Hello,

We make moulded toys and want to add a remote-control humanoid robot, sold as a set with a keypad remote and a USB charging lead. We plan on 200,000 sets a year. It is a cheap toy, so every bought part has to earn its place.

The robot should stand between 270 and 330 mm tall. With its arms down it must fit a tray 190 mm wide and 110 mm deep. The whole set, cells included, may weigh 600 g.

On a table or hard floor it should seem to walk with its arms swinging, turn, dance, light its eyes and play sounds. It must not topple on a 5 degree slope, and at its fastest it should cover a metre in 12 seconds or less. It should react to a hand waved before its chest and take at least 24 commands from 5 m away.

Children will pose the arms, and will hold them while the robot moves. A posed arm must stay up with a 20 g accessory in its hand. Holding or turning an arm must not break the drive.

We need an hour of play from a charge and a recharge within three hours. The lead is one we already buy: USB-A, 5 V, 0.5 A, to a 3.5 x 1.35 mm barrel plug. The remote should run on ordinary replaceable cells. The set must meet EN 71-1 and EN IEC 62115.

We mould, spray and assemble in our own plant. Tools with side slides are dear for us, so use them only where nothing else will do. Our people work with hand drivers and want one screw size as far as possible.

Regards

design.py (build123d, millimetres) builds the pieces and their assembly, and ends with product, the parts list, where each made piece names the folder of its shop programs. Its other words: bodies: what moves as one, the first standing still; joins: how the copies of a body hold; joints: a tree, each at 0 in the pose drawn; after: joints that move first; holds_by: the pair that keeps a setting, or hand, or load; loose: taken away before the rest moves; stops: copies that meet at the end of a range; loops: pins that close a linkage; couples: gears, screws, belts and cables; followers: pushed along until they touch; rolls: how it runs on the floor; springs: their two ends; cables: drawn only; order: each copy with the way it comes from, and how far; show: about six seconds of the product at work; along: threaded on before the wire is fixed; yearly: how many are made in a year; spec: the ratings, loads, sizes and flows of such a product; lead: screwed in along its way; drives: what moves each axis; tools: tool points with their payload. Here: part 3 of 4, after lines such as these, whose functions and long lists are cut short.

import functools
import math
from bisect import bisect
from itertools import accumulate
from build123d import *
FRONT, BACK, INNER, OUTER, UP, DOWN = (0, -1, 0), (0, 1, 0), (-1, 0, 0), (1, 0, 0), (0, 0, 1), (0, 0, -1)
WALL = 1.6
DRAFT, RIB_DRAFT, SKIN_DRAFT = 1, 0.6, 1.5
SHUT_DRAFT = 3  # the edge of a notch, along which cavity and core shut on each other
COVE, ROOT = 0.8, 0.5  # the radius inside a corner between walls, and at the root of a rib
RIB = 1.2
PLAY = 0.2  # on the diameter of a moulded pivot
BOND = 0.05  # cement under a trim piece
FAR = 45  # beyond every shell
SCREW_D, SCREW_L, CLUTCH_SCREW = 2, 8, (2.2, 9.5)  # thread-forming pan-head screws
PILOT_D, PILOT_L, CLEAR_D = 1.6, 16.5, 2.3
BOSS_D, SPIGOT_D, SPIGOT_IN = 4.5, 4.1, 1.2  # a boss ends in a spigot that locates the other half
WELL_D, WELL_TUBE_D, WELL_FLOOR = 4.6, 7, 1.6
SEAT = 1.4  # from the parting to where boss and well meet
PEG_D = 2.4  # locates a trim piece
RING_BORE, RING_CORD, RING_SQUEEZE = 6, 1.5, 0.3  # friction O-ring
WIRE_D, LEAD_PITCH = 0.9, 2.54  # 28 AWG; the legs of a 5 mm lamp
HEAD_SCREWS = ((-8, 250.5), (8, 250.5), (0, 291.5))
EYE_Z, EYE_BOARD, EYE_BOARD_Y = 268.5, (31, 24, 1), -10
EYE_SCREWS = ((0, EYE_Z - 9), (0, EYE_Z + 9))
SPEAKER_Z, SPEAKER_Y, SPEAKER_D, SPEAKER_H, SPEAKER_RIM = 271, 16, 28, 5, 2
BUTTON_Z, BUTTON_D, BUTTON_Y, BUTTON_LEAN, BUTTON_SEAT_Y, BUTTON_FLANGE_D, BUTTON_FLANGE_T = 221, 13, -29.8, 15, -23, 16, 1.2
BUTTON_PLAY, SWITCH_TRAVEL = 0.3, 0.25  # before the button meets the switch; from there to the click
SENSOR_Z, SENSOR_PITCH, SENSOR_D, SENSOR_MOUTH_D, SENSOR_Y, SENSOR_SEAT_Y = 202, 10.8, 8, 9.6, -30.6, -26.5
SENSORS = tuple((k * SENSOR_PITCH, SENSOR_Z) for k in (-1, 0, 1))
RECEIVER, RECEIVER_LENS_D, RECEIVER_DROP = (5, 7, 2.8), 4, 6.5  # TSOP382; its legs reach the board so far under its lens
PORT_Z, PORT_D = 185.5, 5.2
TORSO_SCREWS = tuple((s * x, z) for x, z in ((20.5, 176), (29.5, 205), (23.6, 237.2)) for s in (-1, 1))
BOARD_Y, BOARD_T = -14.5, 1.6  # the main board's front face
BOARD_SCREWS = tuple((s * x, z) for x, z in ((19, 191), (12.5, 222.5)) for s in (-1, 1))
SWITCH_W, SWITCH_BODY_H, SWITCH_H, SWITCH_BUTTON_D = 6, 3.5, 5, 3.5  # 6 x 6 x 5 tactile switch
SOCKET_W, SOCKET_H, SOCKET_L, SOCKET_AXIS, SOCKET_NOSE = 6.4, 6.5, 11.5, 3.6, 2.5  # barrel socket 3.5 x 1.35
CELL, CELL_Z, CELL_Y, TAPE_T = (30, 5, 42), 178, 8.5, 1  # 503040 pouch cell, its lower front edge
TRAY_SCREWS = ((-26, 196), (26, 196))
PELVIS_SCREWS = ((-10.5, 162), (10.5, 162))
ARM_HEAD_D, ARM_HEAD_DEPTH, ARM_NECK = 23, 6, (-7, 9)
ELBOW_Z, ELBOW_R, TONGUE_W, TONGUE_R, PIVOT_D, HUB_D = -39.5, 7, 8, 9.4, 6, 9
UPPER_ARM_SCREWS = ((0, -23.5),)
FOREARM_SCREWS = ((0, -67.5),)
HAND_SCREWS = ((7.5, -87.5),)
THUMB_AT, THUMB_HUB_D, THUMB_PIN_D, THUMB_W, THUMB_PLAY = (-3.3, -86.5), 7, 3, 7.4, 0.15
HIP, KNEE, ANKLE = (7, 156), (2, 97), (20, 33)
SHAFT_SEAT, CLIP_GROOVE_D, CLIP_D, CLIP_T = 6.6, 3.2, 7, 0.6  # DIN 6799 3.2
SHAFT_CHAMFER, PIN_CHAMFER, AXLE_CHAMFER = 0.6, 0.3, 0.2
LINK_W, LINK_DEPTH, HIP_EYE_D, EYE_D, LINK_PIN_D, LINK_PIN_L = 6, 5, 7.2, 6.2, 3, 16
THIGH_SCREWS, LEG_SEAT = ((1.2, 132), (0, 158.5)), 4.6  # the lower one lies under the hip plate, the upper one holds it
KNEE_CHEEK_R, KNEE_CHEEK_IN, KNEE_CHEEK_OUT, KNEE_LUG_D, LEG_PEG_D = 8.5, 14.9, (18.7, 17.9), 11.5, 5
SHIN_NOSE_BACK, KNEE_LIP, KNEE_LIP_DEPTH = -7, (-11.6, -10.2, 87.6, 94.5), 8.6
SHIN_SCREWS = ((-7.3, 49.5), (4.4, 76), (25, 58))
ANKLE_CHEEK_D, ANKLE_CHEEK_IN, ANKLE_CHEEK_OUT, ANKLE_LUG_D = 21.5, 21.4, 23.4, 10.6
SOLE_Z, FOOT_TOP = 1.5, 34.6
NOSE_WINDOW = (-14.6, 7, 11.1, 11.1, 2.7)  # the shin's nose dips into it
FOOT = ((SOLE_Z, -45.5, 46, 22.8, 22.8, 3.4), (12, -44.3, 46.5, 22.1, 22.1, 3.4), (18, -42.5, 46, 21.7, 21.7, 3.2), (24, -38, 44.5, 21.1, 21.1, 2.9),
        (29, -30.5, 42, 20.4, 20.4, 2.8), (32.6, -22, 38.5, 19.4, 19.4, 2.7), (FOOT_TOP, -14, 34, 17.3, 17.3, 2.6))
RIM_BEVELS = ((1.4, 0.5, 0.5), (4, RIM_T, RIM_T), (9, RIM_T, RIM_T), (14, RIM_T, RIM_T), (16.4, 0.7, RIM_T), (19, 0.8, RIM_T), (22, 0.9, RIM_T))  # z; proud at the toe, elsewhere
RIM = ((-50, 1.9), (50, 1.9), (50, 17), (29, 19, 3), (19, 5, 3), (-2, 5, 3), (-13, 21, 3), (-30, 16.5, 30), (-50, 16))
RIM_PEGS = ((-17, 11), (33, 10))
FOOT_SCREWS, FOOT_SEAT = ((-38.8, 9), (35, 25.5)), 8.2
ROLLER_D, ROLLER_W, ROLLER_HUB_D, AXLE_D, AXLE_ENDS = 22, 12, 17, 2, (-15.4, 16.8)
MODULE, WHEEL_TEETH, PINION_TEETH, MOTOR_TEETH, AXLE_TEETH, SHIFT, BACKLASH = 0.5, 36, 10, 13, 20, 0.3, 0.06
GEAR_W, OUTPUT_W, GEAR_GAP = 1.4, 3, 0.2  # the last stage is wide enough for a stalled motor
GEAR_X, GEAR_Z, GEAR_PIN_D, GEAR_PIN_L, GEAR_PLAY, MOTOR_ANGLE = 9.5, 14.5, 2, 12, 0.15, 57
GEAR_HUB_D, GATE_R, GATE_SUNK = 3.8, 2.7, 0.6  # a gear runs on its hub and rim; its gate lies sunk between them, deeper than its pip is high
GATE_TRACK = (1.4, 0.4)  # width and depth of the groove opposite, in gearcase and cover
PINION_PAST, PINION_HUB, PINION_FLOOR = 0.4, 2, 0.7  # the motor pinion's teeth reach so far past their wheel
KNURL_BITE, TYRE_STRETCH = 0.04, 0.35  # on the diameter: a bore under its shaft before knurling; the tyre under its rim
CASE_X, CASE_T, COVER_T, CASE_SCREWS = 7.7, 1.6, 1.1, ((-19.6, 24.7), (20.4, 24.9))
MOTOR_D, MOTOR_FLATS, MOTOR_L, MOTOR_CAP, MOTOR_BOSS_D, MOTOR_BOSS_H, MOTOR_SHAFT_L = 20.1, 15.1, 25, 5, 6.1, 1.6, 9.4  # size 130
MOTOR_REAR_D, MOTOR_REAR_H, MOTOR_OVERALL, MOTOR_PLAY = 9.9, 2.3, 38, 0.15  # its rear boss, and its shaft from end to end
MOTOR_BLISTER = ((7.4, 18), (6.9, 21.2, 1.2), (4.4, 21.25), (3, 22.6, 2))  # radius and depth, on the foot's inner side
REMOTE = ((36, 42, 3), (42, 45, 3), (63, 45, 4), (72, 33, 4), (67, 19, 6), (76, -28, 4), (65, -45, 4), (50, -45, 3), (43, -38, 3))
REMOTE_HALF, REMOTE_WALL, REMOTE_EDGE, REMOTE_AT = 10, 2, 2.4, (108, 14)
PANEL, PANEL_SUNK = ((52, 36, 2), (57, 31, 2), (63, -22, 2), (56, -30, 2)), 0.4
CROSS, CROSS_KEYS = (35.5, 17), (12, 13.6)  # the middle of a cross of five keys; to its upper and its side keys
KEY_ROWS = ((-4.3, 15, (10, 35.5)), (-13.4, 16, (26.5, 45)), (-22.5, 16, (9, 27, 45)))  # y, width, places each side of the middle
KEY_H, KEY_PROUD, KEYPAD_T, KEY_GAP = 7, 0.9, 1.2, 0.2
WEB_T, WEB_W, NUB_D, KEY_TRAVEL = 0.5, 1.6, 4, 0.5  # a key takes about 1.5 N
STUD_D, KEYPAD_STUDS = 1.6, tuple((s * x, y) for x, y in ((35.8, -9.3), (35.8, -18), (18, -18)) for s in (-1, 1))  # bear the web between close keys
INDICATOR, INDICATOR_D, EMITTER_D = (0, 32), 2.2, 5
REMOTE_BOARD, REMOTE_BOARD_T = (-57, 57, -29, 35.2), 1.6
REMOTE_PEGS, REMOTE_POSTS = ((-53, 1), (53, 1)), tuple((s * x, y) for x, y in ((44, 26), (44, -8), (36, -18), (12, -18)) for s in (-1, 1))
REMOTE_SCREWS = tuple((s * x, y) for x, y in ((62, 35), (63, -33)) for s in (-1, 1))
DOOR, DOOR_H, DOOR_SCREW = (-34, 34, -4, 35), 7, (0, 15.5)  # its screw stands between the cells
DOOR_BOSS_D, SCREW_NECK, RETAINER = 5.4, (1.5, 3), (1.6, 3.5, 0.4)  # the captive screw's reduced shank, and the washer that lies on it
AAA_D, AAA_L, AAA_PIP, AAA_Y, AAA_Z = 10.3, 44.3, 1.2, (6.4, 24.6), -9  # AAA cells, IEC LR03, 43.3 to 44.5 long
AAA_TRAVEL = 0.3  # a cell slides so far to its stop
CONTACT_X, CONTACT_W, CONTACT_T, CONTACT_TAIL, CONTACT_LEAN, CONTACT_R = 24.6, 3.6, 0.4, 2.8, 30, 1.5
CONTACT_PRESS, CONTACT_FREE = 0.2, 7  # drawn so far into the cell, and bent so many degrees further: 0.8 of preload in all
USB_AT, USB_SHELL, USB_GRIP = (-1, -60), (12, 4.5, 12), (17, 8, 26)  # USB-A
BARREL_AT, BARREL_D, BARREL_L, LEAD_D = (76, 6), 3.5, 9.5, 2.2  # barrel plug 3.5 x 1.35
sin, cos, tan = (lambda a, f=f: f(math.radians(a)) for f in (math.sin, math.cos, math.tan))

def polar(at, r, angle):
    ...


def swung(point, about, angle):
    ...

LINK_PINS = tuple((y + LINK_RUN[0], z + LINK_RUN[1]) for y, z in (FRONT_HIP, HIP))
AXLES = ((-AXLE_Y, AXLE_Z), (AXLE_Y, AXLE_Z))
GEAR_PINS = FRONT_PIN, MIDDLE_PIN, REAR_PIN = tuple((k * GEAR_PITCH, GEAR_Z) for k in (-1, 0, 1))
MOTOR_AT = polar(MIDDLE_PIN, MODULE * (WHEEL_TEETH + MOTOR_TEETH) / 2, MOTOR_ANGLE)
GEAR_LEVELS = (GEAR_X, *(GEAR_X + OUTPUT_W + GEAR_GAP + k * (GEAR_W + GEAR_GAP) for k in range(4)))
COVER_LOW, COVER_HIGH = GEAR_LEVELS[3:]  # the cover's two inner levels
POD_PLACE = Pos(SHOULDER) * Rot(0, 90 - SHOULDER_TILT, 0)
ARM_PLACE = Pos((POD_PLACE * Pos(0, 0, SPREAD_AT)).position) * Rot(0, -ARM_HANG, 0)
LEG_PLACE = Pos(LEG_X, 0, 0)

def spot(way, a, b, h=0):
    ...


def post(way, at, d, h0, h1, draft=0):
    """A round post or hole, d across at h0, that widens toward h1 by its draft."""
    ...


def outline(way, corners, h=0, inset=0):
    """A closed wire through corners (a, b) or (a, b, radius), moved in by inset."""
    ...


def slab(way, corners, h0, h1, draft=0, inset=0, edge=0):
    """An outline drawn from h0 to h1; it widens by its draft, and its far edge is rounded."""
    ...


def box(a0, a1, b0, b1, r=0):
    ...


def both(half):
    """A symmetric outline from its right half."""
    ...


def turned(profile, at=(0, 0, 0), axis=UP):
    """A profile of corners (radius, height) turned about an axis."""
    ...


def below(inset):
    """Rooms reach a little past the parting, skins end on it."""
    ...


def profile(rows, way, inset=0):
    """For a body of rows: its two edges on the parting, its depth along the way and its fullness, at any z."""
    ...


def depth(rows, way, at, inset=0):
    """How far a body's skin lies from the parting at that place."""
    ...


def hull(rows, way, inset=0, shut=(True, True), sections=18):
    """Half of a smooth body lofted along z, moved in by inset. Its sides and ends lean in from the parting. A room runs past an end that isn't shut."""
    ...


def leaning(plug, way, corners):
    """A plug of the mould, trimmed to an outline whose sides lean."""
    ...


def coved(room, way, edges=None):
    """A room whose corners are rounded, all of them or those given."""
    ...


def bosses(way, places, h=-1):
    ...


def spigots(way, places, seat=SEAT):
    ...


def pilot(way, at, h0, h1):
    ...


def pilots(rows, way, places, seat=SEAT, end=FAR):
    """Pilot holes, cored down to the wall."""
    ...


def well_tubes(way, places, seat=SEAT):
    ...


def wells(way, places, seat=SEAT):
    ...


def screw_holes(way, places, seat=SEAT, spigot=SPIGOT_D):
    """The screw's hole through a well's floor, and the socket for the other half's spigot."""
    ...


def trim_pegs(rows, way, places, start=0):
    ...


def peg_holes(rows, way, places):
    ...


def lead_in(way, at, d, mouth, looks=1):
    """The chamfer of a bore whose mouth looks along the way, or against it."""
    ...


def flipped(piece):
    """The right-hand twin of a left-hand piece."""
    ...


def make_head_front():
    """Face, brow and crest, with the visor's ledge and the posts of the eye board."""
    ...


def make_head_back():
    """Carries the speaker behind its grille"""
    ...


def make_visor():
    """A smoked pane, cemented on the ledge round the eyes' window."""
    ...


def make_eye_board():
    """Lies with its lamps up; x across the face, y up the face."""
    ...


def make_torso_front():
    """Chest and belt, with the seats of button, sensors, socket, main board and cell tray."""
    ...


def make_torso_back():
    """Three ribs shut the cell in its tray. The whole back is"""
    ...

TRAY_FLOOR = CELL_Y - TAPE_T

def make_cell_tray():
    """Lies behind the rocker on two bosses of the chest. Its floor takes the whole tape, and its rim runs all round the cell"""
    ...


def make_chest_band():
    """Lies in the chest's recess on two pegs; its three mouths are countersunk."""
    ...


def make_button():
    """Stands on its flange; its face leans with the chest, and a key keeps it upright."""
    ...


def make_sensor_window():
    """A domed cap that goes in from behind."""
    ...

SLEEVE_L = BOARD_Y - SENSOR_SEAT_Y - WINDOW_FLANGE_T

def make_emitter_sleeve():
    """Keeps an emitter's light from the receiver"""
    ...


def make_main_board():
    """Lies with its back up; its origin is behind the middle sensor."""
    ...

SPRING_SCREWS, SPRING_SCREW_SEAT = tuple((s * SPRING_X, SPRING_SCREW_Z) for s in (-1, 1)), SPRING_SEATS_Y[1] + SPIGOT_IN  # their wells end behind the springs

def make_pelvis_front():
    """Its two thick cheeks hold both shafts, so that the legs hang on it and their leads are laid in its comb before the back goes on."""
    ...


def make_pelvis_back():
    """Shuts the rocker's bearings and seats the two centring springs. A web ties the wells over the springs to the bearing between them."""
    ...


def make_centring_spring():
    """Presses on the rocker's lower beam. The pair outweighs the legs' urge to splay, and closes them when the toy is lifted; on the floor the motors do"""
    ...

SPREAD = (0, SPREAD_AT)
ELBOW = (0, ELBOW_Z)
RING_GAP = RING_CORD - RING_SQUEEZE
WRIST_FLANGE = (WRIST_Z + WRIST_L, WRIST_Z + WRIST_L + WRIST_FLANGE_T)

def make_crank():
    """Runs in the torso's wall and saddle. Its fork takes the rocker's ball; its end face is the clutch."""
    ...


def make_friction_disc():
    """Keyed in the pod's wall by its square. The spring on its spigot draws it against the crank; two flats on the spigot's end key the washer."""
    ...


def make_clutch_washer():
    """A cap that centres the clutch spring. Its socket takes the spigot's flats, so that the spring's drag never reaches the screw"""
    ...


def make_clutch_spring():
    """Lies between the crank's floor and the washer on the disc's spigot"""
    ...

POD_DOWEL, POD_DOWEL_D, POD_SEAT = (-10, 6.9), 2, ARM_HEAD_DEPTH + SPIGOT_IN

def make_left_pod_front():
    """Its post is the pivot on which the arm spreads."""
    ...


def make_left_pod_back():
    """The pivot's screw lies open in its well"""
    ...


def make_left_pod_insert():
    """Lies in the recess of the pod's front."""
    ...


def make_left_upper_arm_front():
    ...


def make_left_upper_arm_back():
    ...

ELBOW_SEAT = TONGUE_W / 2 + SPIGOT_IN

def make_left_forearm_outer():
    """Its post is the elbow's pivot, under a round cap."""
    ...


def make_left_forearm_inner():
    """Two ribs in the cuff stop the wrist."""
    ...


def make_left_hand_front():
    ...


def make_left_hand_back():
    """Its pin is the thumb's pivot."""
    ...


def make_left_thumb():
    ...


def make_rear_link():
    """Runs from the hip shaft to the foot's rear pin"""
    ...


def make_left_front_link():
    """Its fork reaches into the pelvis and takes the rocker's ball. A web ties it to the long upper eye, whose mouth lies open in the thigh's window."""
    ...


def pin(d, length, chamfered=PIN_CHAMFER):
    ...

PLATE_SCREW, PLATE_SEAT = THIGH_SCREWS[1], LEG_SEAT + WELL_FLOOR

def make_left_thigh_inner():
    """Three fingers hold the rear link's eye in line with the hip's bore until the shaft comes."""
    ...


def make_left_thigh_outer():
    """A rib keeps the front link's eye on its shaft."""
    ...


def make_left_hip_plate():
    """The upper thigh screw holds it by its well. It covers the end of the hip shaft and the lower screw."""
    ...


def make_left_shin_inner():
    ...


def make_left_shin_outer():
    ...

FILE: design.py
# ---------------------------------------------------------------- feet
@functools.cache
def foot_form(way, inset=0):
    body = coved(hull(FOOT, way, inset), way) if inset == WALL else hull(FOOT, way, inset)
    return body.fuse(post(way, ANKLE, ANKLE_LUG_D - 2 * inset + 0.7, below(inset), ANKLE_CHEEK_IN - 0.2 - inset, -DRAFT))


def foot_notches(way):
    """Openings for the rollers, the shin's nose, and the links and leads."""
    rollers = [slab(way, box(y - 9.1, y + 9.1, -1, 5), -1, ROLLER_W / 2 + 0.8, -SHUT_DRAFT) for y, _ in AXLES]
    nose = hull(tuple((z, *NOSE_WINDOW) for z in (28.5, 38.5)), way, 0.01, sections=3) & slab(way, box(-20, SHIN_NOSE_BACK + 1.6, 28.6, 38), -1, FAR, -SHUT_DRAFT)
    return [*rollers, nose, slab(way, box(-7.15, 23.15, 30.85, 50), -1, LINK_W / 2 + 0.2, -SHUT_DRAFT)]


def link_pin_seats(way):
    return [post(way, at, LINK_PIN_D + 0.04, LINK_PIN_L / 2 + 0.1, 0, RIB_DRAFT) for at in LINK_PINS]


def foot_shell(way, *inside):
    (y0, z0), (y1, z1), face, r = *LINK_PINS, LINK_W / 2 + 0.2, EYE_D / 2 + 0.6
    lug = ((y0 - r - 0.5, FOOT_TOP - 1), (y0 - r, z0 + r - 0.6, r - 0.4), (y1 + r, z1 + r + 0.9, r - 0.4), (y1 + r + 0.5, FOOT_TOP - 1))
    with BuildPart() as shell:
        add([foot_form(way), slab(way, lug, face, face + 2, -DRAFT), *(post(way, at, EYE_D, face + 1, LINK_PIN_L / 2 + 1.4, -DRAFT) for at in LINK_PINS)])
        add(foot_form(way, WALL).cut(*inside), mode=Mode.SUBTRACT)
        add([*foot_notches(way), *link_pin_seats(way)], mode=Mode.SUBTRACT)
        add([post(way, ANKLE, LEG_PEG_D + PLAY, 15, FAR), *peg_holes(FOOT, way, RIM_PEGS)], mode=Mode.SUBTRACT)
    return shell.part


CASE_POST_END = 12  # the gearcase's posts stand in sockets of the inner half
MOTOR_SEAT = MOTOR_L + MOTOR_REAR_H + MOTOR_PLAY - CASE_X


def motor_pocket():
    """Takes the motor's rear boss, which it keeps in the cradle, and clears the end of the shaft."""
    boss, stub = MOTOR_REAR_D / 2 + 0.2, MOTOR_OVERALL - MOTOR_SHAFT_L - CASE_X + 0.5
    return turned([(0, 15), (boss + 0.1, 15), (boss, MOTOR_SEAT), (AXLE_D / 2 + 0.6, MOTOR_SEAT), (AXLE_D / 2 + 0.5, stub), (0, stub)], spot(INNER, *MOTOR_AT), INNER)


@functools.cache
def make_left_foot_inner():
    """Bears the axles' inner ends and the gearcase's posts. A blister makes room for the motor's rear end."""
    axles = [post(INNER, at, 5, ROLLER_W / 2 + 0.5, FAR, RIB_DRAFT) for at in AXLES]
    sockets = [post(INNER, at, WELL_TUBE_D - 0.4, CASE_POST_END - 3, FAR, RIB_DRAFT) for at in CASE_SCREWS]
    blister = turned([(0, MOTOR_BLISTER[0][1]), *MOTOR_BLISTER, (0, MOTOR_BLISTER[-1][1])], spot(INNER, *MOTOR_AT), INNER)
    with BuildPart() as shell:
        add(foot_shell(INNER, *well_tubes(INNER, FOOT_SCREWS, FOOT_SEAT), *axles, *sockets, post(INNER, MOTOR_AT, 7, MOTOR_SEAT - 1, FAR)))
        add(blister.cut(hull(FOOT, INNER, WALL / 2)))
        add([motor_pocket(), *wells(INNER, FOOT_SCREWS, FOOT_SEAT), *screw_holes(INNER, FOOT_SCREWS, FOOT_SEAT)], mode=Mode.SUBTRACT)
        add([post(INNER, at, AXLE_D + PLAY, 0.3 - AXLE_ENDS[0], 0, RIB_DRAFT) for at in AXLES], mode=Mode.SUBTRACT)
        add([post(INNER, at, d, h, 0, RIB_DRAFT) for at in CASE_SCREWS for d, h in ((SPIGOT_D + 0.05, CASE_POST_END), (3, depth(FOOT, INNER, at, WALL + 0.4)))],
            mode=Mode.SUBTRACT)
    return shell.part


@functools.cache
def make_left_foot_outer():
    pads = [post(OUTER, at, 4, COVER_LOW + COVER_T, FAR, RIB_DRAFT) for at in AXLES]  # bear on the gear cover
    with BuildPart() as shell:
        add(foot_shell(OUTER, *bosses(OUTER, FOOT_SCREWS), *pads))
        add(spigots(OUTER, FOOT_SCREWS, FOOT_SEAT))
        add(pilots(FOOT, OUTER, FOOT_SCREWS, FOOT_SEAT), mode=Mode.SUBTRACT)
    return shell.part


def sole_rim(way):
    """It turns under along the sole, and is bevelled over the toe."""
    rows = tuple((z, front - toe, back + proud, deep + proud, deep + proud, n) for z, toe, proud in RIM_BEVELS for front, back, deep, n in [profile(FOOT, way)(z)])
    with BuildPart() as rim:
        add(hull(rows, way, sections=30) & slab(way, RIM, -1, FAR))
        add(hull(FOOT, way, -BOND).fuse(slab(way, box(-30, 30, 5, 30), -1, 1)), mode=Mode.SUBTRACT)
        add(trim_pegs(FOOT, way, RIM_PEGS))
    return rim.part


@functools.cache
def make_left_rim_outer():
    return sole_rim(OUTER)


@functools.cache
def make_left_rim_inner():
    with BuildPart() as rim:
        add(sole_rim(INNER))
        add(post(INNER, FOOT_SCREWS[0], WELL_D + 0.4, 5, FAR, RIB_DRAFT), mode=Mode.SUBTRACT)
    return rim.part


# ---------------------------------------------------------------- foot drives; gears stand on z = 0, which lies along the foot's x
def gear(teeth, shift, z0, z1):
    """Involute teeth of 20 degrees, the first on +x."""
    pitch = MODULE * teeth / 2
    base, root, tip = pitch * cos(20), pitch - MODULE * (1.25 - shift), pitch + MODULE * (0.95 + shift)
    involute = lambda r: math.degrees(math.tan(a := math.acos(min(base / r, 1))) - a)
    half = lambda r: math.degrees((MODULE * (math.pi / 2 + 2 * shift * tan(20)) - BACKLASH) / (2 * pitch)) + involute(pitch) - involute(r)
    start, edges = max(base, root), []
    for k in range(teeth):
        p = lambda r, side, tooth=k: Vector(*polar((0, 0), r, 360 * tooth / teeth + side * half(r)), z0)
        for side in (-1, 1):
            edges.append(Edge.make_three_point_arc(p(start, side), p((start + tip) / 2, side), p(tip, side)))
            edges += [Edge.make_line(p(root, side), p(start, side))] if root < start else []
        edges += [Edge.make_line(p(tip, -1), p(tip, 1)), Edge.make_line(p(root, 1), p(root, -1, k + 1))]
    return Solid.extrude(Face(Wire(edges)), (0, 0, z1 - z0))


PINION_SEAT = CASE_X + MOTOR_SHAFT_L - GEAR_LEVELS[3]


def make_motor_pinion():
    """Pressed on the knurled shaft until the floor of its bore meets the shaft's end; its teeth then stay 1.1 clear of the output wheel at its highest."""
    hub, bore = -PINION_PAST - PINION_HUB, AXLE_D - KNURL_BITE
    with BuildPart() as pinion:
        add([gear(MOTOR_TEETH, SHIFT, -PINION_PAST, PINION_SEAT + PINION_FLOOR), post(UP, (0, 0), 4.4, -PINION_PAST, hub)])
        add([post(UP, (0, 0), bore, hub, PINION_SEAT), post(UP, (0, 0), 1, 0, 5), lead_in(UP, (0, 0), bore - 0.4, hub, -1)], mode=Mode.SUBTRACT)
    return pinion.part


def gate_recess(teeth, face, looks=1):
    """A ring sunk in a wheel's face, in which the gate's pip touches nothing."""
    hub, rim, floor = GEAR_HUB_D / 2, MODULE * (teeth / 2 - 2.5), face - looks * GATE_SUNK
    return turned([(hub, face), (hub + 0.1, floor), (min(rim, 5) - 0.1, floor), (min(rim, 5), face)])


def wheel_and_pinion(driven_width):
    with BuildPart() as compound:
        add([gear(WHEEL_TEETH, -SHIFT, 0, GEAR_W), gear(PINION_TEETH, SHIFT, -0.1 - GEAR_GAP - driven_width, 0)])
        add([post(UP, (0, 0), GEAR_PIN_D + GEAR_PLAY, -5, 5), gate_recess(WHEEL_TEETH, GEAR_W)], mode=Mode.SUBTRACT)
    return compound.part


def make_compound_gear():
    return wheel_and_pinion(GEAR_W)


def make_output_gear():
    """Its long pinion turns both idlers."""
    return wheel_and_pinion(OUTPUT_W)


def make_idler():
    with BuildPart() as idler:
        add(gear(WHEEL_TEETH, -SHIFT, 0, OUTPUT_W))
        add([post(UP, (0, 0), GEAR_PIN_D + GEAR_PLAY, -5, 5), gate_recess(WHEEL_TEETH, OUTPUT_W)], mode=Mode.SUBTRACT)
    return idler.part


def make_axle_gear():
    with BuildPart() as wheel:
        add([gear(AXLE_TEETH, SHIFT, 0, OUTPUT_W), post(UP, (0, 0), 5, OUTPUT_W, COVER_LOW - GEAR_X - GEAR_GAP, -DRAFT)])
        add([post(UP, (0, 0), AXLE_D - KNURL_BITE, -5, 9), gate_recess(AXLE_TEETH, 0, -1)], mode=Mode.SUBTRACT)
    return wheel.part


def make_axle():
    return pin(AXLE_D, AXLE_ENDS[1] - AXLE_ENDS[0], AXLE_CHAMFER)


ROLLER_WEB, ROLLER_BEAD = 1.6, 0.5


def make_roller():
    """Hub, web and rim; a bead on the rim keeps the tyre in place."""
    r, w, bore = ROLLER_HUB_D / 2, ROLLER_W / 2, (AXLE_D - KNURL_BITE) / 2
    half = [(bore, w + 0.2), (2.4, w + 0.2), (2.5, ROLLER_WEB / 2, COVE), (r - 1.5, ROLLER_WEB / 2, COVE), (r - 1.4, w), (r - 0.1, w), (r, 0.8), (r + ROLLER_BEAD, ROLLER_BEAD)]
    with BuildPart() as roller:
        add(turned(half + [(c[0], -c[1], *c[2:]) for c in reversed(half)]))
    return roller.part


def make_tyre():
    """Stretched over the roller's rim, which drives it by friction, and snapped over the bead"""
    r, w, out = (ROLLER_HUB_D - TYRE_STRETCH) / 2, ROLLER_W / 2, ROLLER_D / 2
    half = [(r + ROLLER_BEAD, ROLLER_BEAD), (r, 0.8), (r - 0.1, w), (out - 0.15, w, 1)]
    with BuildPart() as tyre:
        add(turned(half + [(out, 0)] + [(c[0], -c[1], *c[2:]) for c in reversed(half)]))
    return tyre.part


def motor_outline(grow=0):
    """Two flats and two arcs round the motor's axis."""
    r, flat, (y, z) = MOTOR_D / 2 + grow, MOTOR_FLATS / 2 + grow, MOTOR_AT
    return post(OUTER, MOTOR_AT, 2 * r, CASE_X, -10, RIB_DRAFT) & slab(OUTER, box(y - 15, y + 15, z - flat, z + flat), CASE_X, -10, RIB_DRAFT)


def drums(grow, h0, lift):
    """One drum over each gear: low at the ends, high over the first stage."""
    tip = lambda teeth, shift: MODULE * (teeth + 2 + 2 * shift) + 0.9 + 2 * grow
    low = [(at, tip(AXLE_TEETH, SHIFT)) for at in AXLES] + [(at, tip(WHEEL_TEETH, -SHIFT)) for at in (FRONT_PIN, REAR_PIN)]
    high = [(MIDDLE_PIN, tip(WHEEL_TEETH, -SHIFT)), (MOTOR_AT, tip(MOTOR_TEETH, SHIFT))]
    return [(at, d, h0, level + lift) for level, some in ((COVER_LOW, low), (COVER_HIGH, high)) for at, d in some]


def case_ears(h0, h1):
    return [slab(OUTER, box(y - 3 - 2.5 * (y > 0), y + 3 + 2.5 * (y < 0), z - 6, z + 3, 2.5), h0, h1) for y, z in CASE_SCREWS]


GEAR_PIN_X = {at: (COVER_HIGH if at == MIDDLE_PIN else COVER_LOW) + COVER_T - GEAR_PIN_L for at in GEAR_PINS}


def gate_track(at, face, looks=1):
    """The groove in which a gear's gate runs round."""
    w, deep = GATE_TRACK
    near, far, floor = GATE_R - w / 2, GATE_R + w / 2, face - looks * deep
    return turned([(near, face), (near + 0.1, floor), (far - 0.1, floor), (far, face)], spot(OUTER, *at), OUTER)


def gearcase_holes():
    return [post(OUTER, at, GEAR_PIN_D + 0.05, GEAR_PIN_X[at], 12) for at in GEAR_PINS] + [pilot(OUTER, at, CASE_X + CASE_T + 0.1, -7) for at in CASE_SCREWS]


@functools.cache
def make_left_gearcase():
    """A plate with the motor's cradle and the pins' bosses behind it."""
    face, (y, z) = CASE_X + CASE_T, MOTOR_AT
    cradle = post(OUTER, MOTOR_AT, MOTOR_D + 3, CASE_X, -6, -RIB_DRAFT) & slab(OUTER, box(y - 15, y + 15, z - MOTOR_FLATS / 2 - 1.5, z + 5.5), CASE_X, -6, -RIB_DRAFT)
    with BuildPart() as case:
        add([post(OUTER, at, d, CASE_X, face) for at, d, _, _ in drums(COVER_T, 0, 0)] + case_ears(CASE_X, face))
        add([post(OUTER, MOTOR_AT, MOTOR_D + 3, CASE_X, face) & slab(OUTER, box(y - 15, y + 15, z - 10, z + 5.5), CASE_X, face), cradle])
        add([post(OUTER, at, SPIGOT_D + 0.35, CASE_X, -CASE_POST_END, -RIB_DRAFT)
             for at in CASE_SCREWS] + [post(OUTER, at, 4.6, CASE_X, GEAR_PIN_X[at] - 1.2, -DRAFT) for at in GEAR_PINS])
        add([post(OUTER, at, 4.6, CASE_X, ROLLER_W / 2 + 0.5) for at in AXLES])
        add(slab(OUTER, box(y + MOTOR_D / 2, CASE_SCREWS[1][0], CASE_SCREWS[1][1] - 1.4, CASE_SCREWS[1][1] + 1.4), CASE_X, -6, -RIB_DRAFT))  # ties the cradle to its post
        add(motor_outline(0.03), mode=Mode.SUBTRACT)
        add([post(OUTER, MOTOR_AT, MOTOR_BOSS_D + 0.1, 5, 12), *(post(OUTER, at, AXLE_D + PLAY, 0, 12) for at in AXLES)], mode=Mode.SUBTRACT)
        add(gearcase_holes() + [gate_track(at, face) for at in AXLES], mode=Mode.SUBTRACT)
    return case.part

def cover_form(grow):
    """Each drum is rounded: inside with half the wall, which stays clear of the teeth, and outside with a wall more."""
    cones = [post(OUTER, at, d + 0.2, h0, h1, -DRAFT) for at, d, h0, h1 in drums(grow, CASE_X + CASE_T - 0.3 * (grow < COVER_T), grow)]
    first, *rest = [cone.fillet(COVER_T / 2 + grow, cone.faces().sort_by(Axis.X)[-1].edges()) for cone in cones]
    return first.fuse(*rest)


@functools.cache
def make_left_gear_cover():
    """Holds the outer ends of the gear pins and axles; the motor pinion's end runs free in a window"""
    face, ends = CASE_X + CASE_T, {at: x + GEAR_PIN_L for at, x in GEAR_PIN_X.items()}
    with BuildPart() as cover:
        add([cover_form(COVER_T), *case_ears(face, face + CASE_T)])
        add([post(OUTER, at, 4.4, end - 0.5, end + 1.1, -DRAFT) for at, end in ends.items()])  # caps that shut the gear pins in
        add([post(OUTER, at, 8, ends[at] - 0.5, ends[at] + GATE_TRACK[1], -DRAFT) for at in GEAR_PINS[:2]])  # keep the wall over the grooves
        add(cover_form(0).cut(post(OUTER, REAR_PIN, 4, GEAR_LEVELS[1], FAR, RIB_DRAFT)), mode=Mode.SUBTRACT)
        add([post(OUTER, at, GEAR_PIN_D + 0.05, 0, end + 0.2) for at, end in ends.items()] + [post(OUTER, at, AXLE_D + PLAY, 0, FAR) for at in AXLES], mode=Mode.SUBTRACT)
        add([post(OUTER, at, CLEAR_D, 0, FAR) for at in CASE_SCREWS] + [gate_track(at, ends[at] - COVER_T, -1) for at in GEAR_PINS[:2]], mode=Mode.SUBTRACT)
        add(post(OUTER, MOTOR_AT, MODULE * (MOTOR_TEETH + 2 + 2 * SHIFT) + 0.7, COVER_LOW, FAR), mode=Mode.SUBTRACT)
    return cover.part


# ---------------------------------------------------------------- remote
KEYPAD_TOP = REMOTE_HALF - REMOTE_WALL
REMOTE_BOARD_Z = KEYPAD_TOP - KEYPAD_T - REMOTE_BOARD_T
BAY = (-CONTACT_X - 1.6, CONTACT_X + 1.6, AAA_Y[0] - AAA_D / 2 - 0.4, AAA_Y[1] + AAA_D / 2 + 0.4)
BAY_FLOOR = -AAA_Z - AAA_D / 2
EMITTER_Y = REMOTE[0][1] - 5.4


def keys():
    """The outlines of the 27 keys."""
    lozenge = lambda x, y, w, h: [(x + a, y + b, 0.8) for a, b in both(((w / 2 - 3, -h / 2), (w / 2, 0), (w / 2 - 3, h / 2)))]
    arrow = both(((5.3, -4.2), (12.5, 2), (10.5, 4.2)))
    shapes = [lozenge(0, 22.5, 25, 9), lozenge(0, KEY_ROWS[1][0], 22, KEY_H), [(a, 11 + b, 0.8) for a, b in both(((0, -6), (11, -1), (11, 4.5)))]]
    for x in (-CROSS[0], CROSS[0]):
        shapes.append(box(x - 5.3, x + 5.3, CROSS[1] - 5.3, CROSS[1] + 5.3, 0.8))
        for angle in (0, 90, 180, 270):
            reach, narrow = (CROSS_KEYS[1], 0.84) if angle % 180 else (CROSS_KEYS[0], 1)
            shapes.append([swung((x + a * narrow, CROSS[1] + reach + b, 0.8), (x, CROSS[1]), angle) for a, b in arrow])
    return shapes + [box(s * x - w / 2, s * x + w / 2, y - KEY_H / 2, y + KEY_H / 2, 0.8) for y, w, xs in KEY_ROWS for x in xs for s in (-1, 1)]


@functools.cache
def remote_form(way, inset=0):
    form = slab(way, both(REMOTE), below(inset), REMOTE_HALF - inset, -SKIN_DRAFT, inset, REMOTE_EDGE - inset)
    if way == DOWN and inset:
        return form.cut(slab(way, box(*BAY, 1), BAY_FLOOR - 0.8 * inset, FAR, DRAFT, -0.8 * inset))
    return form


def emitter_seat():
    """Holds the emitter by its flange, between the two shells."""
    r = EMITTER_D / 2
    return turned([(0, -2), (r - 0.5, -2), (r - 0.5, -0.05), (r + 0.5, -0.05), (r + 0.5, 1.05), (r + 0.05, 1.05), (r + 0.05, 7), (0, 7)], (0, EMITTER_Y, 0), BACK)


def emitter_plug(way):
    return leaning(emitter_seat(), way, box(-10, 10, 0, EMITTER_Y + 6.8))


def emitter_block(way):
    return slab(way, box(-4.3, 4.3, EMITTER_Y - 1.2, EMITTER_Y + 2.2), -1, FAR, RIB_DRAFT)


@functools.cache
def make_remote_front():
    """Its pegs locate keypad and board."""
    with BuildPart() as shell:
        add(remote_form(UP))
        add(slab(UP, both(PANEL), REMOTE_HALF - PANEL_SUNK, FAR), mode=Mode.SUBTRACT)
        pegs = [post(UP, at, PEG_D, REMOTE_BOARD_Z - 1, FAR) for at in REMOTE_PEGS]
        add(remote_form(UP, REMOTE_WALL).cut(*bosses(UP, REMOTE_SCREWS), *pegs, emitter_block(UP)), mode=Mode.SUBTRACT)
        add(spigots(UP, REMOTE_SCREWS))
        add([slab(UP, key, KEYPAD_TOP - 1, FAR, inset=-KEY_GAP) for key in keys()], mode=Mode.SUBTRACT)
        add([post(UP, INDICATOR, INDICATOR_D, KEYPAD_TOP - 1, FAR), emitter_seat(), *(pilot(UP, at, -SEAT - 0.1, 7.5) for at in REMOTE_SCREWS)], mode=Mode.SUBTRACT)
    return shell.part


def cell_bay():
    """The bay for two cells, and the windows by which the contacts stand in it."""
    windows = [slab(DOWN, box(s * (AAA_L / 2 - 0.8), s * (CONTACT_X + 1), y - CONTACT_W / 2 - 0.5, y + CONTACT_W / 2 + 0.5), BAY_FLOOR - 2, BAY_FLOOR + 1)
               for s in (-1, 1) for y in AAA_Y]
    return [slab(DOWN, box(*BAY, 1), BAY_FLOOR, FAR, DRAFT), *windows]


DOOR_SEAT, DOOR_RIBS = REMOTE_HALF + 2, (-12, 12)


def cell_stops():
    """A rib on each side of each contact takes the cell's blow before the leaf is strained. At the plus end it meets the cell's shoulder."""
    top, inner, ribs = 3 - AAA_Z, CONTACT_W / 2 + 0.8, []
    for plus, y in zip((1, -1), AAA_Y):
        for s in (-1, 1):
            face = AAA_L / 2 + AAA_TRAVEL - AAA_PIP * (s == plus)
            slope = slab(DOWN, box(-face, face, *BAY[2:]), top - 1.5, top + 0.1, 30)
            ribs += [slab(DOWN, box(s * face, s * (BAY[1] + 0.5), y + k * inner, y + k * (inner + WALL)), BAY_FLOOR - 0.5, top, -RIB_DRAFT).cut(slope) for k in (-1, 1)]
    return ribs


@functools.cache
def make_remote_back():
    posts = [post(DOWN, at, 3, -REMOTE_BOARD_Z, KEYPAD_TOP + 0.5, RIB_DRAFT) for at in REMOTE_POSTS]
    between = (AAA_Y[0] + AAA_D / 2 + 0.4, AAA_Y[1] - AAA_D / 2 - 0.4)
    with BuildPart() as shell:
        add([remote_form(DOWN), slab(DOWN, box(*BAY, 1), REMOTE_HALF - 1, REMOTE_HALF + 3, 0, -WALL)])
        add(remote_form(DOWN, REMOTE_WALL).cut(*well_tubes(DOWN, REMOTE_SCREWS), emitter_block(DOWN)), mode=Mode.SUBTRACT)
        add(posts)
        add([*cell_bay(), *wells(DOWN, REMOTE_SCREWS), *screw_holes(DOWN, REMOTE_SCREWS), emitter_seat()], mode=Mode.SUBTRACT)
        add([slab(DOWN, box(x - RIB / 2, x + RIB / 2, *between), REMOTE_HALF, BAY_FLOOR - 0.5, RIB_DRAFT) for x in DOOR_RIBS])  # keep the cells apart
        add([*cell_stops(), post(DOWN, DOOR_SCREW, DOOR_BOSS_D, DOOR_SEAT, BAY_FLOOR - 0.5, DRAFT)])
        add([pilot(DOWN, DOOR_SCREW, DOOR_SEAT + 0.1, BAY_FLOOR), post(DOWN, DOOR_SCREW, RETAINER[1] + 0.3, DOOR_SEAT - RETAINER[2] - 0.4, FAR)], mode=Mode.SUBTRACT)
    return shell.part


@functools.cache
def door_form(inset=0):
    return slab(DOWN, box(*DOOR, 3), REMOTE_HALF + below(inset), REMOTE_HALF + DOOR_H - inset, -3, inset, 2 - inset)


def make_cell_door():
    """Ribs hold the cells down and clock the door on the bay's rim. Its screw stays with it, as EN IEC 62115 asks."""
    ribs = [slab(DOWN, box(x - RIB / 2, x + RIB / 2, BAY[2] + 0.5, BAY[3] - 0.5), AAA_D / 2 - AAA_Z + 0.3, FAR) for x in DOOR_RIBS]
    guides = [slab(DOWN, box(s * (BAY[1] + WALL + 0.15), s * (BAY[1] + WALL + 0.15 + RIB), BAY[2] + 2, BAY[3] - 2), REMOTE_HALF + 1, FAR, RIB_DRAFT) for s in (-1, 1)]
    with BuildPart() as door:
        add(door_form())
        add(door_form(WALL).cut(post(DOWN, DOOR_SCREW, DOOR_BOSS_D + 2.4, DOOR_SEAT - SPIGOT_IN, FAR, RIB_DRAFT), *ribs, *guides), mode=Mode.SUBTRACT)
        add(wells(DOWN, [DOOR_SCREW], DOOR_SEAT) + screw_holes(DOWN, [DOOR_SCREW], DOOR_SEAT, DOOR_BOSS_D), mode=Mode.SUBTRACT)
    return door.part


KEY_MIDDLES = [tuple(sum(corner[k] for corner in key) / len(key) for k in (0, 1)) for key in keys()]


@functools.cache
def make_keypad():
    """Each key hangs in a thin web. The nub under it is printed with carbon ink, and bridges two pads of the board."""
    low, web = KEYPAD_TOP - KEYPAD_T, KEYPAD_TOP - WEB_T
    with BuildPart() as pad:
        add([slab(UP, box(*REMOTE_BOARD, 3), low, KEYPAD_TOP), *(slab(UP, key, KEYPAD_TOP, REMOTE_HALF + KEY_PROUD) for key in keys())])
        add([slab(UP, key, low - 1, web, inset=-WEB_W) & slab(UP, box(*REMOTE_BOARD), 0, FAR, inset=1) for key in keys()], mode=Mode.SUBTRACT)
        add([*(post(UP, at, NUB_D, low + KEY_TRAVEL, web) for at in KEY_MIDDLES), *(post(UP, at, STUD_D, low, web) for at in KEYPAD_STUDS)])
        add([post(UP, at, PEG_D + 0.1, 0, FAR) for at in REMOTE_PEGS] + [post(UP, INDICATOR, 3.6, 0, FAR)], mode=Mode.SUBTRACT)
    return pad.part


CONTACTS = tuple((s * CONTACT_X, y) for y in AAA_Y for s in (1, -1))


CONTACT_SLOT = (1, CONTACT_TAIL + 0.6)


def make_remote_board():
    """Lies with the keys' contacts up."""
    with BuildPart() as board:
        with BuildSketch():
            with Locations(((REMOTE_BOARD[0] + REMOTE_BOARD[1]) / 2, (REMOTE_BOARD[2] + REMOTE_BOARD[3]) / 2)):
                RectangleRounded(REMOTE_BOARD[1] - REMOTE_BOARD[0], REMOTE_BOARD[3] - REMOTE_BOARD[2], 3)
            with Locations(*REMOTE_PEGS):
                Circle((PEG_D + 0.1) / 2, mode=Mode.SUBTRACT)
            with Locations(*CONTACTS):
                SlotOverall(CONTACT_SLOT[1], CONTACT_SLOT[0], rotation=90, mode=Mode.SUBTRACT)
        extrude(amount=REMOTE_BOARD_T)
    return board.part


CONTACT_BOW = CONTACT_X - AAA_L / 2 + CONTACT_PRESS - CONTACT_T / 2 + (CONTACT_R + CONTACT_T / 2) * (1 / cos(CONTACT_LEAN) - 1)
CONTACT_APEX = REMOTE_BOARD_Z - AAA_Z
CONTACT_KNEE = CONTACT_APEX - CONTACT_BOW / tan(CONTACT_LEAN)
CONTACT_TIP, CONTACT_TAIL_L = 3.4, REMOTE_BOARD_T - 0.1


def make_cell_contact():
    """A leaf that stands on the board and bows toward -x; its tail is soldered in."""
    t, r = CONTACT_T / 2, CONTACT_R
    line = [(0, -CONTACT_TAIL_L), (0, CONTACT_KNEE), (-CONTACT_BOW, CONTACT_APEX), polar((-CONTACT_BOW, CONTACT_APEX), CONTACT_TIP, 90 - CONTACT_LEAN)]
    normals = (0, CONTACT_LEAN / 2, 0, -CONTACT_LEAN)
    mitres = (1, 1 / cos(CONTACT_LEAN / 2), 1 / cos(CONTACT_LEAN), 1)
    side = lambda s, radii: [(*polar(p, s * t * m, a), *radius) for p, a, m, radius in zip(line, normals, mitres, ((), *((x,) for x in radii), ()))]
    with BuildPart() as contact:
        add(slab(BACK, side(1, (r + CONTACT_T, r)) + side(-1, (r, r + CONTACT_T))[::-1], -CONTACT_W / 2, CONTACT_W / 2))
        add([slab(UP, box(-1, 1, s * CONTACT_TAIL / 2, s * CONTACT_W), -3, 0) for s in (-1, 1)], mode=Mode.SUBTRACT)
    return contact.part


# ---------------------------------------------------------------- bought parts
@functools.cache
def screw(d, length):
    with BuildPart() as part:
        add(turned([(0, 0.83 * d), (0.95 * d, 0.83 * d, 0.35 * d), (0.95 * d, 0), (d / 2, 0), (d / 2, 0.8 * d - length), (0.2, -length), (0, -length)]))
        with Locations((0, 0, 0.83 * d)):
            Box(d, 0.25 * d, d, mode=Mode.SUBTRACT)
            Box(0.25 * d, d, d, mode=Mode.SUBTRACT)
    return part.part


def make_door_screw():
    """Its thread ends at a reduced shank, on which the retaining washer is caught."""
    with BuildPart() as part:
        add(screw(SCREW_D, SCREW_L))
        add(turned(box(SCREW_NECK[0] / 2, SCREW_D, -SCREW_NECK[1], 0)), mode=Mode.SUBTRACT)
    return part.part


def washer(bore, d, t):
    with BuildPart() as part:
        with BuildSketch():
            Circle(d / 2)
            Circle(bore / 2, mode=Mode.SUBTRACT)
        extrude(amount=t)
    return part.part


def o_ring(bore, cord):
    with BuildPart() as ring:
        Torus((bore + cord) / 2, cord / 2)
    return ring.part


def make_clip():
    with BuildPart() as clip:
        with BuildSketch():
            Circle(CLIP_D / 2)
            Circle(CLIP_GROOVE_D / 2, mode=Mode.SUBTRACT)
            Polygon((0, -1.3), (4, -1.5), (4, 1.5), (0, 1.3), align=None, mode=Mode.SUBTRACT)
        extrude(amount=CLIP_T)
    return clip.part


def make_motor():
    """Its front lies on z = 0; the terminals are bent flat."""
    with BuildPart() as motor:
        for shrink, top, length in ((0, 0, MOTOR_L - MOTOR_CAP), (1, MOTOR_CAP - MOTOR_L, MOTOR_CAP)):
            with BuildSketch(Plane.XY.offset(top)):
                Circle((MOTOR_D - shrink) / 2)
                Rectangle(MOTOR_D + 1, MOTOR_FLATS - shrink, mode=Mode.INTERSECT)
            extrude(amount=-length)
        add([post(UP, (0, 0), MOTOR_BOSS_D, 0, MOTOR_BOSS_H), post(UP, (0, 0), MOTOR_REAR_D, -MOTOR_L, -MOTOR_L - MOTOR_REAR_H)])
        add(post(UP, (0, 0), AXLE_D, -MOTOR_L, MOTOR_SHAFT_L - MOTOR_OVERALL))
        add([slab(UP, box(s * 5.5, s * 7.5, -1, 1), -MOTOR_L, -MOTOR_L - 0.5) for s in (-1, 1)])
        add(post(UP, (0, 0), AXLE_D + 0.04, -2.6, 3), mode=Mode.SUBTRACT)
    return motor.part


def make_motor_shaft():
    with BuildPart() as shaft:
        add(post(UP, (0, 0), AXLE_D, -2.5, MOTOR_SHAFT_L))
        chamfer(shaft.edges().group_by(Axis.Z)[-1], 0.2)
    return shaft.part


def make_speaker():
    """Its rim lies on z = 0 and it sounds toward +z."""
    r, cone = SPEAKER_D / 2, SPEAKER_D / 2 - SPEAKER_RIM
    with BuildPart() as speaker:
        add(turned([(r, 0), (cone, 0), (cone, -0.4), (4.8, -1.8), (0, -0.7), (0, -SPEAKER_H), (6.75, -SPEAKER_H, 0.5), (6.75, -3.1), (11.4, -3.1), (11.7, -1.1),
                    (r, -1.1)]))
        add(slab(UP, box(-2.6, 2.6, -10.7, -7), -3.1, -3.7))  # terminals
    return speaker.part


def make_cell():
    w, t, h = CELL
    with BuildPart() as cell:
        add(slab(UP, box(-w / 2, w / 2, 0, t, 1.5), 0, h - 4))
        add(slab(UP, box(0.7 - w / 2, w / 2 - 0.7, 0.5, t - 0.5, 0.6), h - 4, h))  # protection board under tape
    return cell.part


def make_cell_tape():
    with BuildPart() as tape:
        add(slab(UP, box(1.5 - CELL[0] / 2, CELL[0] / 2 - 1.5, 0, TAPE_T), 1, CELL[2] - 5))
    return tape.part


def make_charging_socket():
    """Its shoulder lies on z = 0, and its round nose looks along +z."""
    body = box(-SOCKET_W / 2, SOCKET_W / 2, -SOCKET_AXIS, SOCKET_H - SOCKET_AXIS)
    with BuildPart() as socket:
        add([slab(UP, body, 0, -SOCKET_L), post(UP, (0, 0), PORT_D - PLAY, 0, SOCKET_NOSE)])
        add(post(UP, (0, 0), BARREL_D + PLAY, SOCKET_NOSE, SOCKET_NOSE - 8.5), mode=Mode.SUBTRACT)
        add(post(UP, (0, 0), 1.3, SOCKET_NOSE - 8.5, SOCKET_NOSE - 1))
        add([slab(UP, box(-0.8, 0.8, -SOCKET_AXIS - 3, -SOCKET_AXIS), z, z - 0.3) for z in (-5.6, -10.6)])
    return socket.part


def make_switch():
    with BuildPart() as switch:
        add(slab(UP, box(-SWITCH_W / 2, SWITCH_W / 2, -SWITCH_W / 2, SWITCH_W / 2), 0, SWITCH_BODY_H))
        add([slab(UP, box(s * SWITCH_W / 2, s * 3.7, -0.5, 0.5), 0, 0.3) for s in (-1, 1)])
        add(post(UP, (0, 0), SWITCH_BUTTON_D + 0.2, SWITCH_BODY_H - 0.8 - SWITCH_TRAVEL, 6), mode=Mode.SUBTRACT)
    return switch.part


def make_switch_plunger():
    with BuildPart() as plunger:
        add(post(UP, (0, 0), SWITCH_BUTTON_D, SWITCH_BODY_H - 0.8, SWITCH_H))
    return plunger.part


def make_emitter():
    r = EMITTER_D / 2
    with BuildPart() as lamp:
        add(turned([(0, 0), (r + 0.4, 0), (r + 0.4, 1), (r, 1), (r, 8.6, r - 0.1), (0, 8.6)]))
        add([slab(UP, box(x - 0.25, x + 0.25, -0.25, 0.25), 0, -4) for x in (-LEAD_PITCH / 2, LEAD_PITCH / 2)])
    return lamp.part


def make_receiver():
    """Its face lies on z = 0, against the window, in which its lens stands and sees 44 degrees to each side. Its legs are bent back to the board."""
    (w, h, t), r, leg = RECEIVER, RECEIVER_LENS_D / 2, 0.25
    with BuildPart() as receiver:
        add([slab(UP, box(-w / 2, w / 2, w / 2 - h, w / 2), 0, -t), turned([(0, 0), (r, 0), (r, r, r - 0.1), (0, r)])])
        for x in (-LEAD_PITCH, 0, LEAD_PITCH):
            add(slab(UP, box(x - leg, x + leg, -RECEIVER_DROP, w / 2 - h), leg - t / 2, -leg - t / 2))
            add(slab(UP, box(x - leg, x + leg, -RECEIVER_DROP - leg, leg - RECEIVER_DROP), leg - t / 2, -SLEEVE_L - BOARD_T - 0.8))
    return receiver.part


def make_aaa_cell():
    r = AAA_D / 2
    with BuildPart() as cell:
        add(turned([(0, 0), (r, 0, 0.5), (r, AAA_L - AAA_PIP, 0.5), (1.85, AAA_L - AAA_PIP), (1.85, AAA_L), (0, AAA_L)]))
    return cell.part


def make_usb_grip():
    """Lies along +x from the plug's root."""
    w, h, length = USB_GRIP
    with BuildPart() as grip:
        add(slab(UP, both(((w / 2, 0, 1.5), (w / 2, length - 5, 2), (w / 2 - 3.5, length, 1.5))), 0, h).rotate(Axis.Z, -90))
        fillet(grip.edges().filter_by(Plane.XY), 1)
        add(post(OUTER, (0, h / 2), 6, length - 1, length + 8, -7))
    return grip.part


def make_usb_shell():
    (w, h, length), z = USB_SHELL, USB_GRIP[1] / 2
    with BuildPart() as shell:
        add(slab(INNER, box(-w / 2, w / 2, z - h / 2, z + h / 2, 0.5), 0, length))
        add(slab(INNER, box(0.3 - w / 2, w / 2 - 0.3, z, z + h / 2 - 0.3), 3, length + 1), mode=Mode.SUBTRACT)
        add([slab(UP, box(-7, -4.7, y - 1.15, y + 1.15), z + 1, z + h) for y in (-2.8, 2.8)], mode=Mode.SUBTRACT)
    return shell.part


def make_barrel_grip():
    """A right-angle plug: the barrel points to -x, the lead leaves to -y."""
    with BuildPart() as grip:
        add(slab(UP, ((0, 3.2, 1), (11, 4, 3.5), (11, -9, 1), (4, -9, 1), (3.5, -4, 1.5), (0, -3.2, 1)), 0, 7))
        fillet(grip.edges().filter_by(Plane.XY), 0.9)
        add(post(FRONT, (7.5, 3.5), 5.4, 8, 17, -6))
    return grip.part


def make_barrel():
    with BuildPart() as barrel:
        add(post(INNER, (0, 3.5), BARREL_D, 0, BARREL_L))
        add(post(INNER, (0, 3.5), 1.35, 1, 12), mode=Mode.SUBTRACT)
    return barrel.part


# ---------------------------------------------------------------- the right side
def make_right_pod_front():
    return flipped(make_left_pod_front())


def make_right_pod_back():
    return flipped(make_left_pod_back())


def make_right_pod_insert():
    return flipped(make_left_pod_insert())


def make_right_upper_arm_front():
    return flipped(make_left_upper_arm_front())


def make_right_upper_arm_back():
    return flipped(make_left_upper_arm_back())


def make_right_forearm_outer():
    return flipped(make_left_forearm_outer())


def make_right_forearm_inner():
    return flipped(make_left_forearm_inner())


def make_right_hand_front():
    return flipped(make_left_hand_front())


def make_right_hand_back():
    return flipped(make_left_hand_back())


def make_right_thumb():
    return flipped(make_left_thumb())


def make_right_front_link():
    return flipped(make_left_front_link())


def make_right_thigh_inner():
    return flipped(make_left_thigh_inner())


def make_right_thigh_outer():
    return flipped(make_left_thigh_outer())


def make_right_hip_plate():
    return flipped(make_left_hip_plate())


def make_right_shin_inner():
    return flipped(make_left_shin_inner())


def make_right_shin_outer():
    return flipped(make_left_shin_outer())


def make_right_foot_inner():
    return flipped(make_left_foot_inner())


def make_right_foot_outer():
    return flipped(make_left_foot_outer())


def make_right_rim_inner():
    return flipped(make_left_rim_inner())


def make_right_rim_outer():
    return flipped(make_left_rim_outer())


def make_right_gearcase():
    return flipped(make_left_gearcase())


def make_right_gear_cover():
    return flipped(make_left_gear_cover())


# ---------------------------------------------------------------- places
def facing(way, at, h=0, turn=0):
    """A place whose z looks along the way, turned about it."""
    return Location(Plane(spot(way, *at, h), x_dir=BACK if way[0] else OUTER, z_dir=way)) * Rot(0, 0, turn)


def across(point):
    return Vector(-point.X, point.Y, point.Z)


def opposite(place):
    """The same place on the right side."""
    plane = Plane(place)
    return Location(Plane(across(plane.origin), x_dir=-across(plane.x_dir), z_dir=across(plane.z_dir)))


def sides(*places):
    return [*places, *map(opposite, places)]


def meshed(at, teeth, driver_at, driver_teeth, driver_turn):
    """How far a gear is turned so that its driver's tooth lies in a gap."""
    line = math.degrees(math.atan2(at[1] - driver_at[1], at[0] - driver_at[0]))
    return line + 180 + (180 - (driver_turn - line) * driver_teeth) / teeth


def gear_train():
    """Places of the pinion, the two compound gears, the output gear, the two idlers and the two axle gears."""
    train = [(MOTOR_AT, 3, 0)]
    for at, level, driver_teeth in ((MIDDLE_PIN, 3, MOTOR_TEETH), (FRONT_PIN, 2, PINION_TEETH), (MIDDLE_PIN, 1, PINION_TEETH)):
        train.append((at, level, meshed(at, WHEEL_TEETH, train[-1][0], driver_teeth, train[-1][2])))
    idlers = [(at, 0, meshed(at, WHEEL_TEETH, MIDDLE_PIN, PINION_TEETH, train[-1][2])) for at in (FRONT_PIN, REAR_PIN)]
    axles = [(at, 0, meshed(at, AXLE_TEETH, idler[0], WHEEL_TEETH, idler[2])) for at, idler in zip(AXLES, idlers)]
    return [LEG_PLACE * facing(OUTER, at, GEAR_LEVELS[level], turn) for at, level, turn in train + idlers + axles]


def in_wells(frame, way, places, seat=SEAT):
    return [frame * facing(way, at, seat + WELL_FLOOR) for at in places]


HOME, TRAIN = Location(), gear_train()
MOTOR_PLACE = LEG_PLACE * facing(OUTER, MOTOR_AT, CASE_X)
BOARD_PLACE = facing(BACK, SENSORS[1], BOARD_Y, 180)
SWITCH_PLACE = facing(FRONT, (0, BUTTON_Z), -BOARD_Y)
RING_PLACES = (POD_PLACE * facing(FRONT, SPREAD, ARM_HEAD_DEPTH + RING_GAP / 2), ARM_PLACE * facing(OUTER, ELBOW, (TONGUE_W + RING_GAP) / 2),
               ARM_PLACE * Pos(0, 0, WRIST_FLANGE[1] + RING_GAP / 2))
REMOTE_EARS = [outline(UP, both(REMOTE)).edges().sort_by_distance((x, y, 0))[0].arc_center for x, y, _ in (REMOTE[3], REMOTE[5])]
REMOTE_LEAN = math.degrees(math.atan2(REMOTE_EARS[1].X - REMOTE_EARS[0].X, REMOTE_EARS[0].Y - REMOTE_EARS[1].Y))
REMOTE_PLACE = Location(Plane((*REMOTE_AT, swung(tuple(REMOTE_EARS[0])[:2], (0, 0), -REMOTE_LEAN)[0] + REMOTE[3][2]), x_dir=DOWN, z_dir=INNER)) * Rot(0, 0, -REMOTE_LEAN)
USB_PLACE, BARREL_PLACE = Pos(*USB_AT), Pos(*BARREL_AT) * Rot(0, 0, 35)

LIMB_SCREWS = {"pod": in_wells(POD_PLACE, BACK, [SPREAD], POD_SEAT), "upper arm": in_wells(ARM_PLACE, BACK, UPPER_ARM_SCREWS),
               "forearm": in_wells(ARM_PLACE, INNER, [ELBOW], ELBOW_SEAT) + in_wells(ARM_PLACE, INNER, FOREARM_SCREWS), "hand": in_wells(ARM_PLACE, BACK, HAND_SCREWS),
               "thigh": in_wells(LEG_PLACE, OUTER, THIGH_SCREWS[:1], LEG_SEAT), "plate": in_wells(LEG_PLACE, OUTER, [PLATE_SCREW], PLATE_SEAT),
               "shin": in_wells(LEG_PLACE, INNER, SHIN_SCREWS, LEG_SEAT),
               "foot": in_wells(LEG_PLACE, INNER, FOOT_SCREWS, FOOT_SEAT), "gearcase": [LEG_PLACE * facing(OUTER, at, CASE_X + 2 * CASE_T) for at in CASE_SCREWS]}
SCREWS = {"head": in_wells(HOME, BACK, HEAD_SCREWS), "torso": in_wells(HOME, BACK, TORSO_SCREWS), "pelvis": in_wells(HOME, BACK, PELVIS_SCREWS),
          "board": [facing(BACK, at, BOARD_Y + BOARD_T) for at in BOARD_SCREWS], "tray": in_wells(HOME, BACK, TRAY_SCREWS),
          "remote": in_wells(REMOTE_PLACE, DOWN, REMOTE_SCREWS),
          **{f"left {name}": places for name, places in LIMB_SCREWS.items()}, **{f"right {name}": [*map(opposite, places)] for name, places in LIMB_SCREWS.items()},
          "eyes": [facing(BACK, at, EYE_BOARD_Y + EYE_BOARD[2]) for at in EYE_SCREWS], "springs": in_wells(HOME, BACK, SPRING_SCREWS, SPRING_SCREW_SEAT)}

if __name__ == "__main__":
    window, sleeve, emitter, spring = make_sensor_window(), make_emitter_sleeve(), make_emitter(), make_centring_spring()
    crank, disc, ring = make_crank(), make_friction_disc(), o_ring(RING_BORE, RING_CORD)
    rear_link, link_pin, gear_pin = make_rear_link(), pin(LINK_PIN_D, LINK_PIN_L), pin(GEAR_PIN_D, GEAR_PIN_L, 0.2)
    motor, motor_shaft, pinion, compound, idler, axle_gear = make_motor(), make_motor_shaft(), make_motor_pinion(), make_compound_gear(), make_idler(), make_axle_gear()
    axle, roller, tyre, contact, aaa = make_axle(), make_roller(), make_tyre(), make_cell_contact(), make_aaa_cell()
    output_gear, clutch_spring, clutch_washer, thumb_ring = make_output_gear(), make_clutch_spring(), make_clutch_washer(), o_ring(THUMB_PIN_D, RING_CORD)
    assembly = Compound(children=[
        HOME * make_torso_front(),  # Torso front-1
        HOME * make_torso_back(),  # Torso back-1
        HOME * make_chest_band(),  # Chest band-1
        facing(FRONT, (0, BUTTON_Z), -BUTTON_SEAT_Y) * make_button(),  # Button-1
        *[facing(FRONT, at, -SENSOR_SEAT_Y) * window for at in SENSORS],  # Sensor window
        *[facing(FRONT, at, -BOARD_Y) * sleeve for at in SENSORS[::2]],  # Emitter sleeve
        *[facing(FRONT, at, -BOARD_Y) * emitter for at in SENSORS[::2]],  # Infrared emitter
        facing(FRONT, SENSORS[1], SLEEVE_L - BOARD_Y) * make_receiver(),  # Infrared receiver-1
        BOARD_PLACE * make_main_board(),  # Main board-1
        SWITCH_PLACE * make_switch(),  # Switch-1
        SWITCH_PLACE * make_switch_plunger(),  # Switch plunger-1
        facing(FRONT, (0, PORT_Z), SOCKET_L - BOARD_Y) * make_charging_socket(),  # Charging socket-1
        Pos(0, CELL_Y, CELL_Z) * make_cell(),  # Lithium cell-1
        Pos(0, TRAY_FLOOR, CELL_Z) * make_cell_tape(),  # Cell tape-1
        HOME * make_cell_tray(),  # Cell tray-1
        HOME * make_head_front(),  # Head front-1
        HOME * make_head_back(),  # Head back-1
        HOME * make_visor(),  # Visor-1
        facing(FRONT, (0, EYE_Z), -EYE_BOARD_Y - EYE_BOARD[2]) * make_eye_board(),  # Eye board-1
        facing(BACK, (0, SPEAKER_Z), SPEAKER_Y, 180) * make_speaker(),  # Speaker-1
        HOME * make_pelvis_front(),  # Pelvis front-1
        HOME * make_pelvis_back(),  # Pelvis back-1
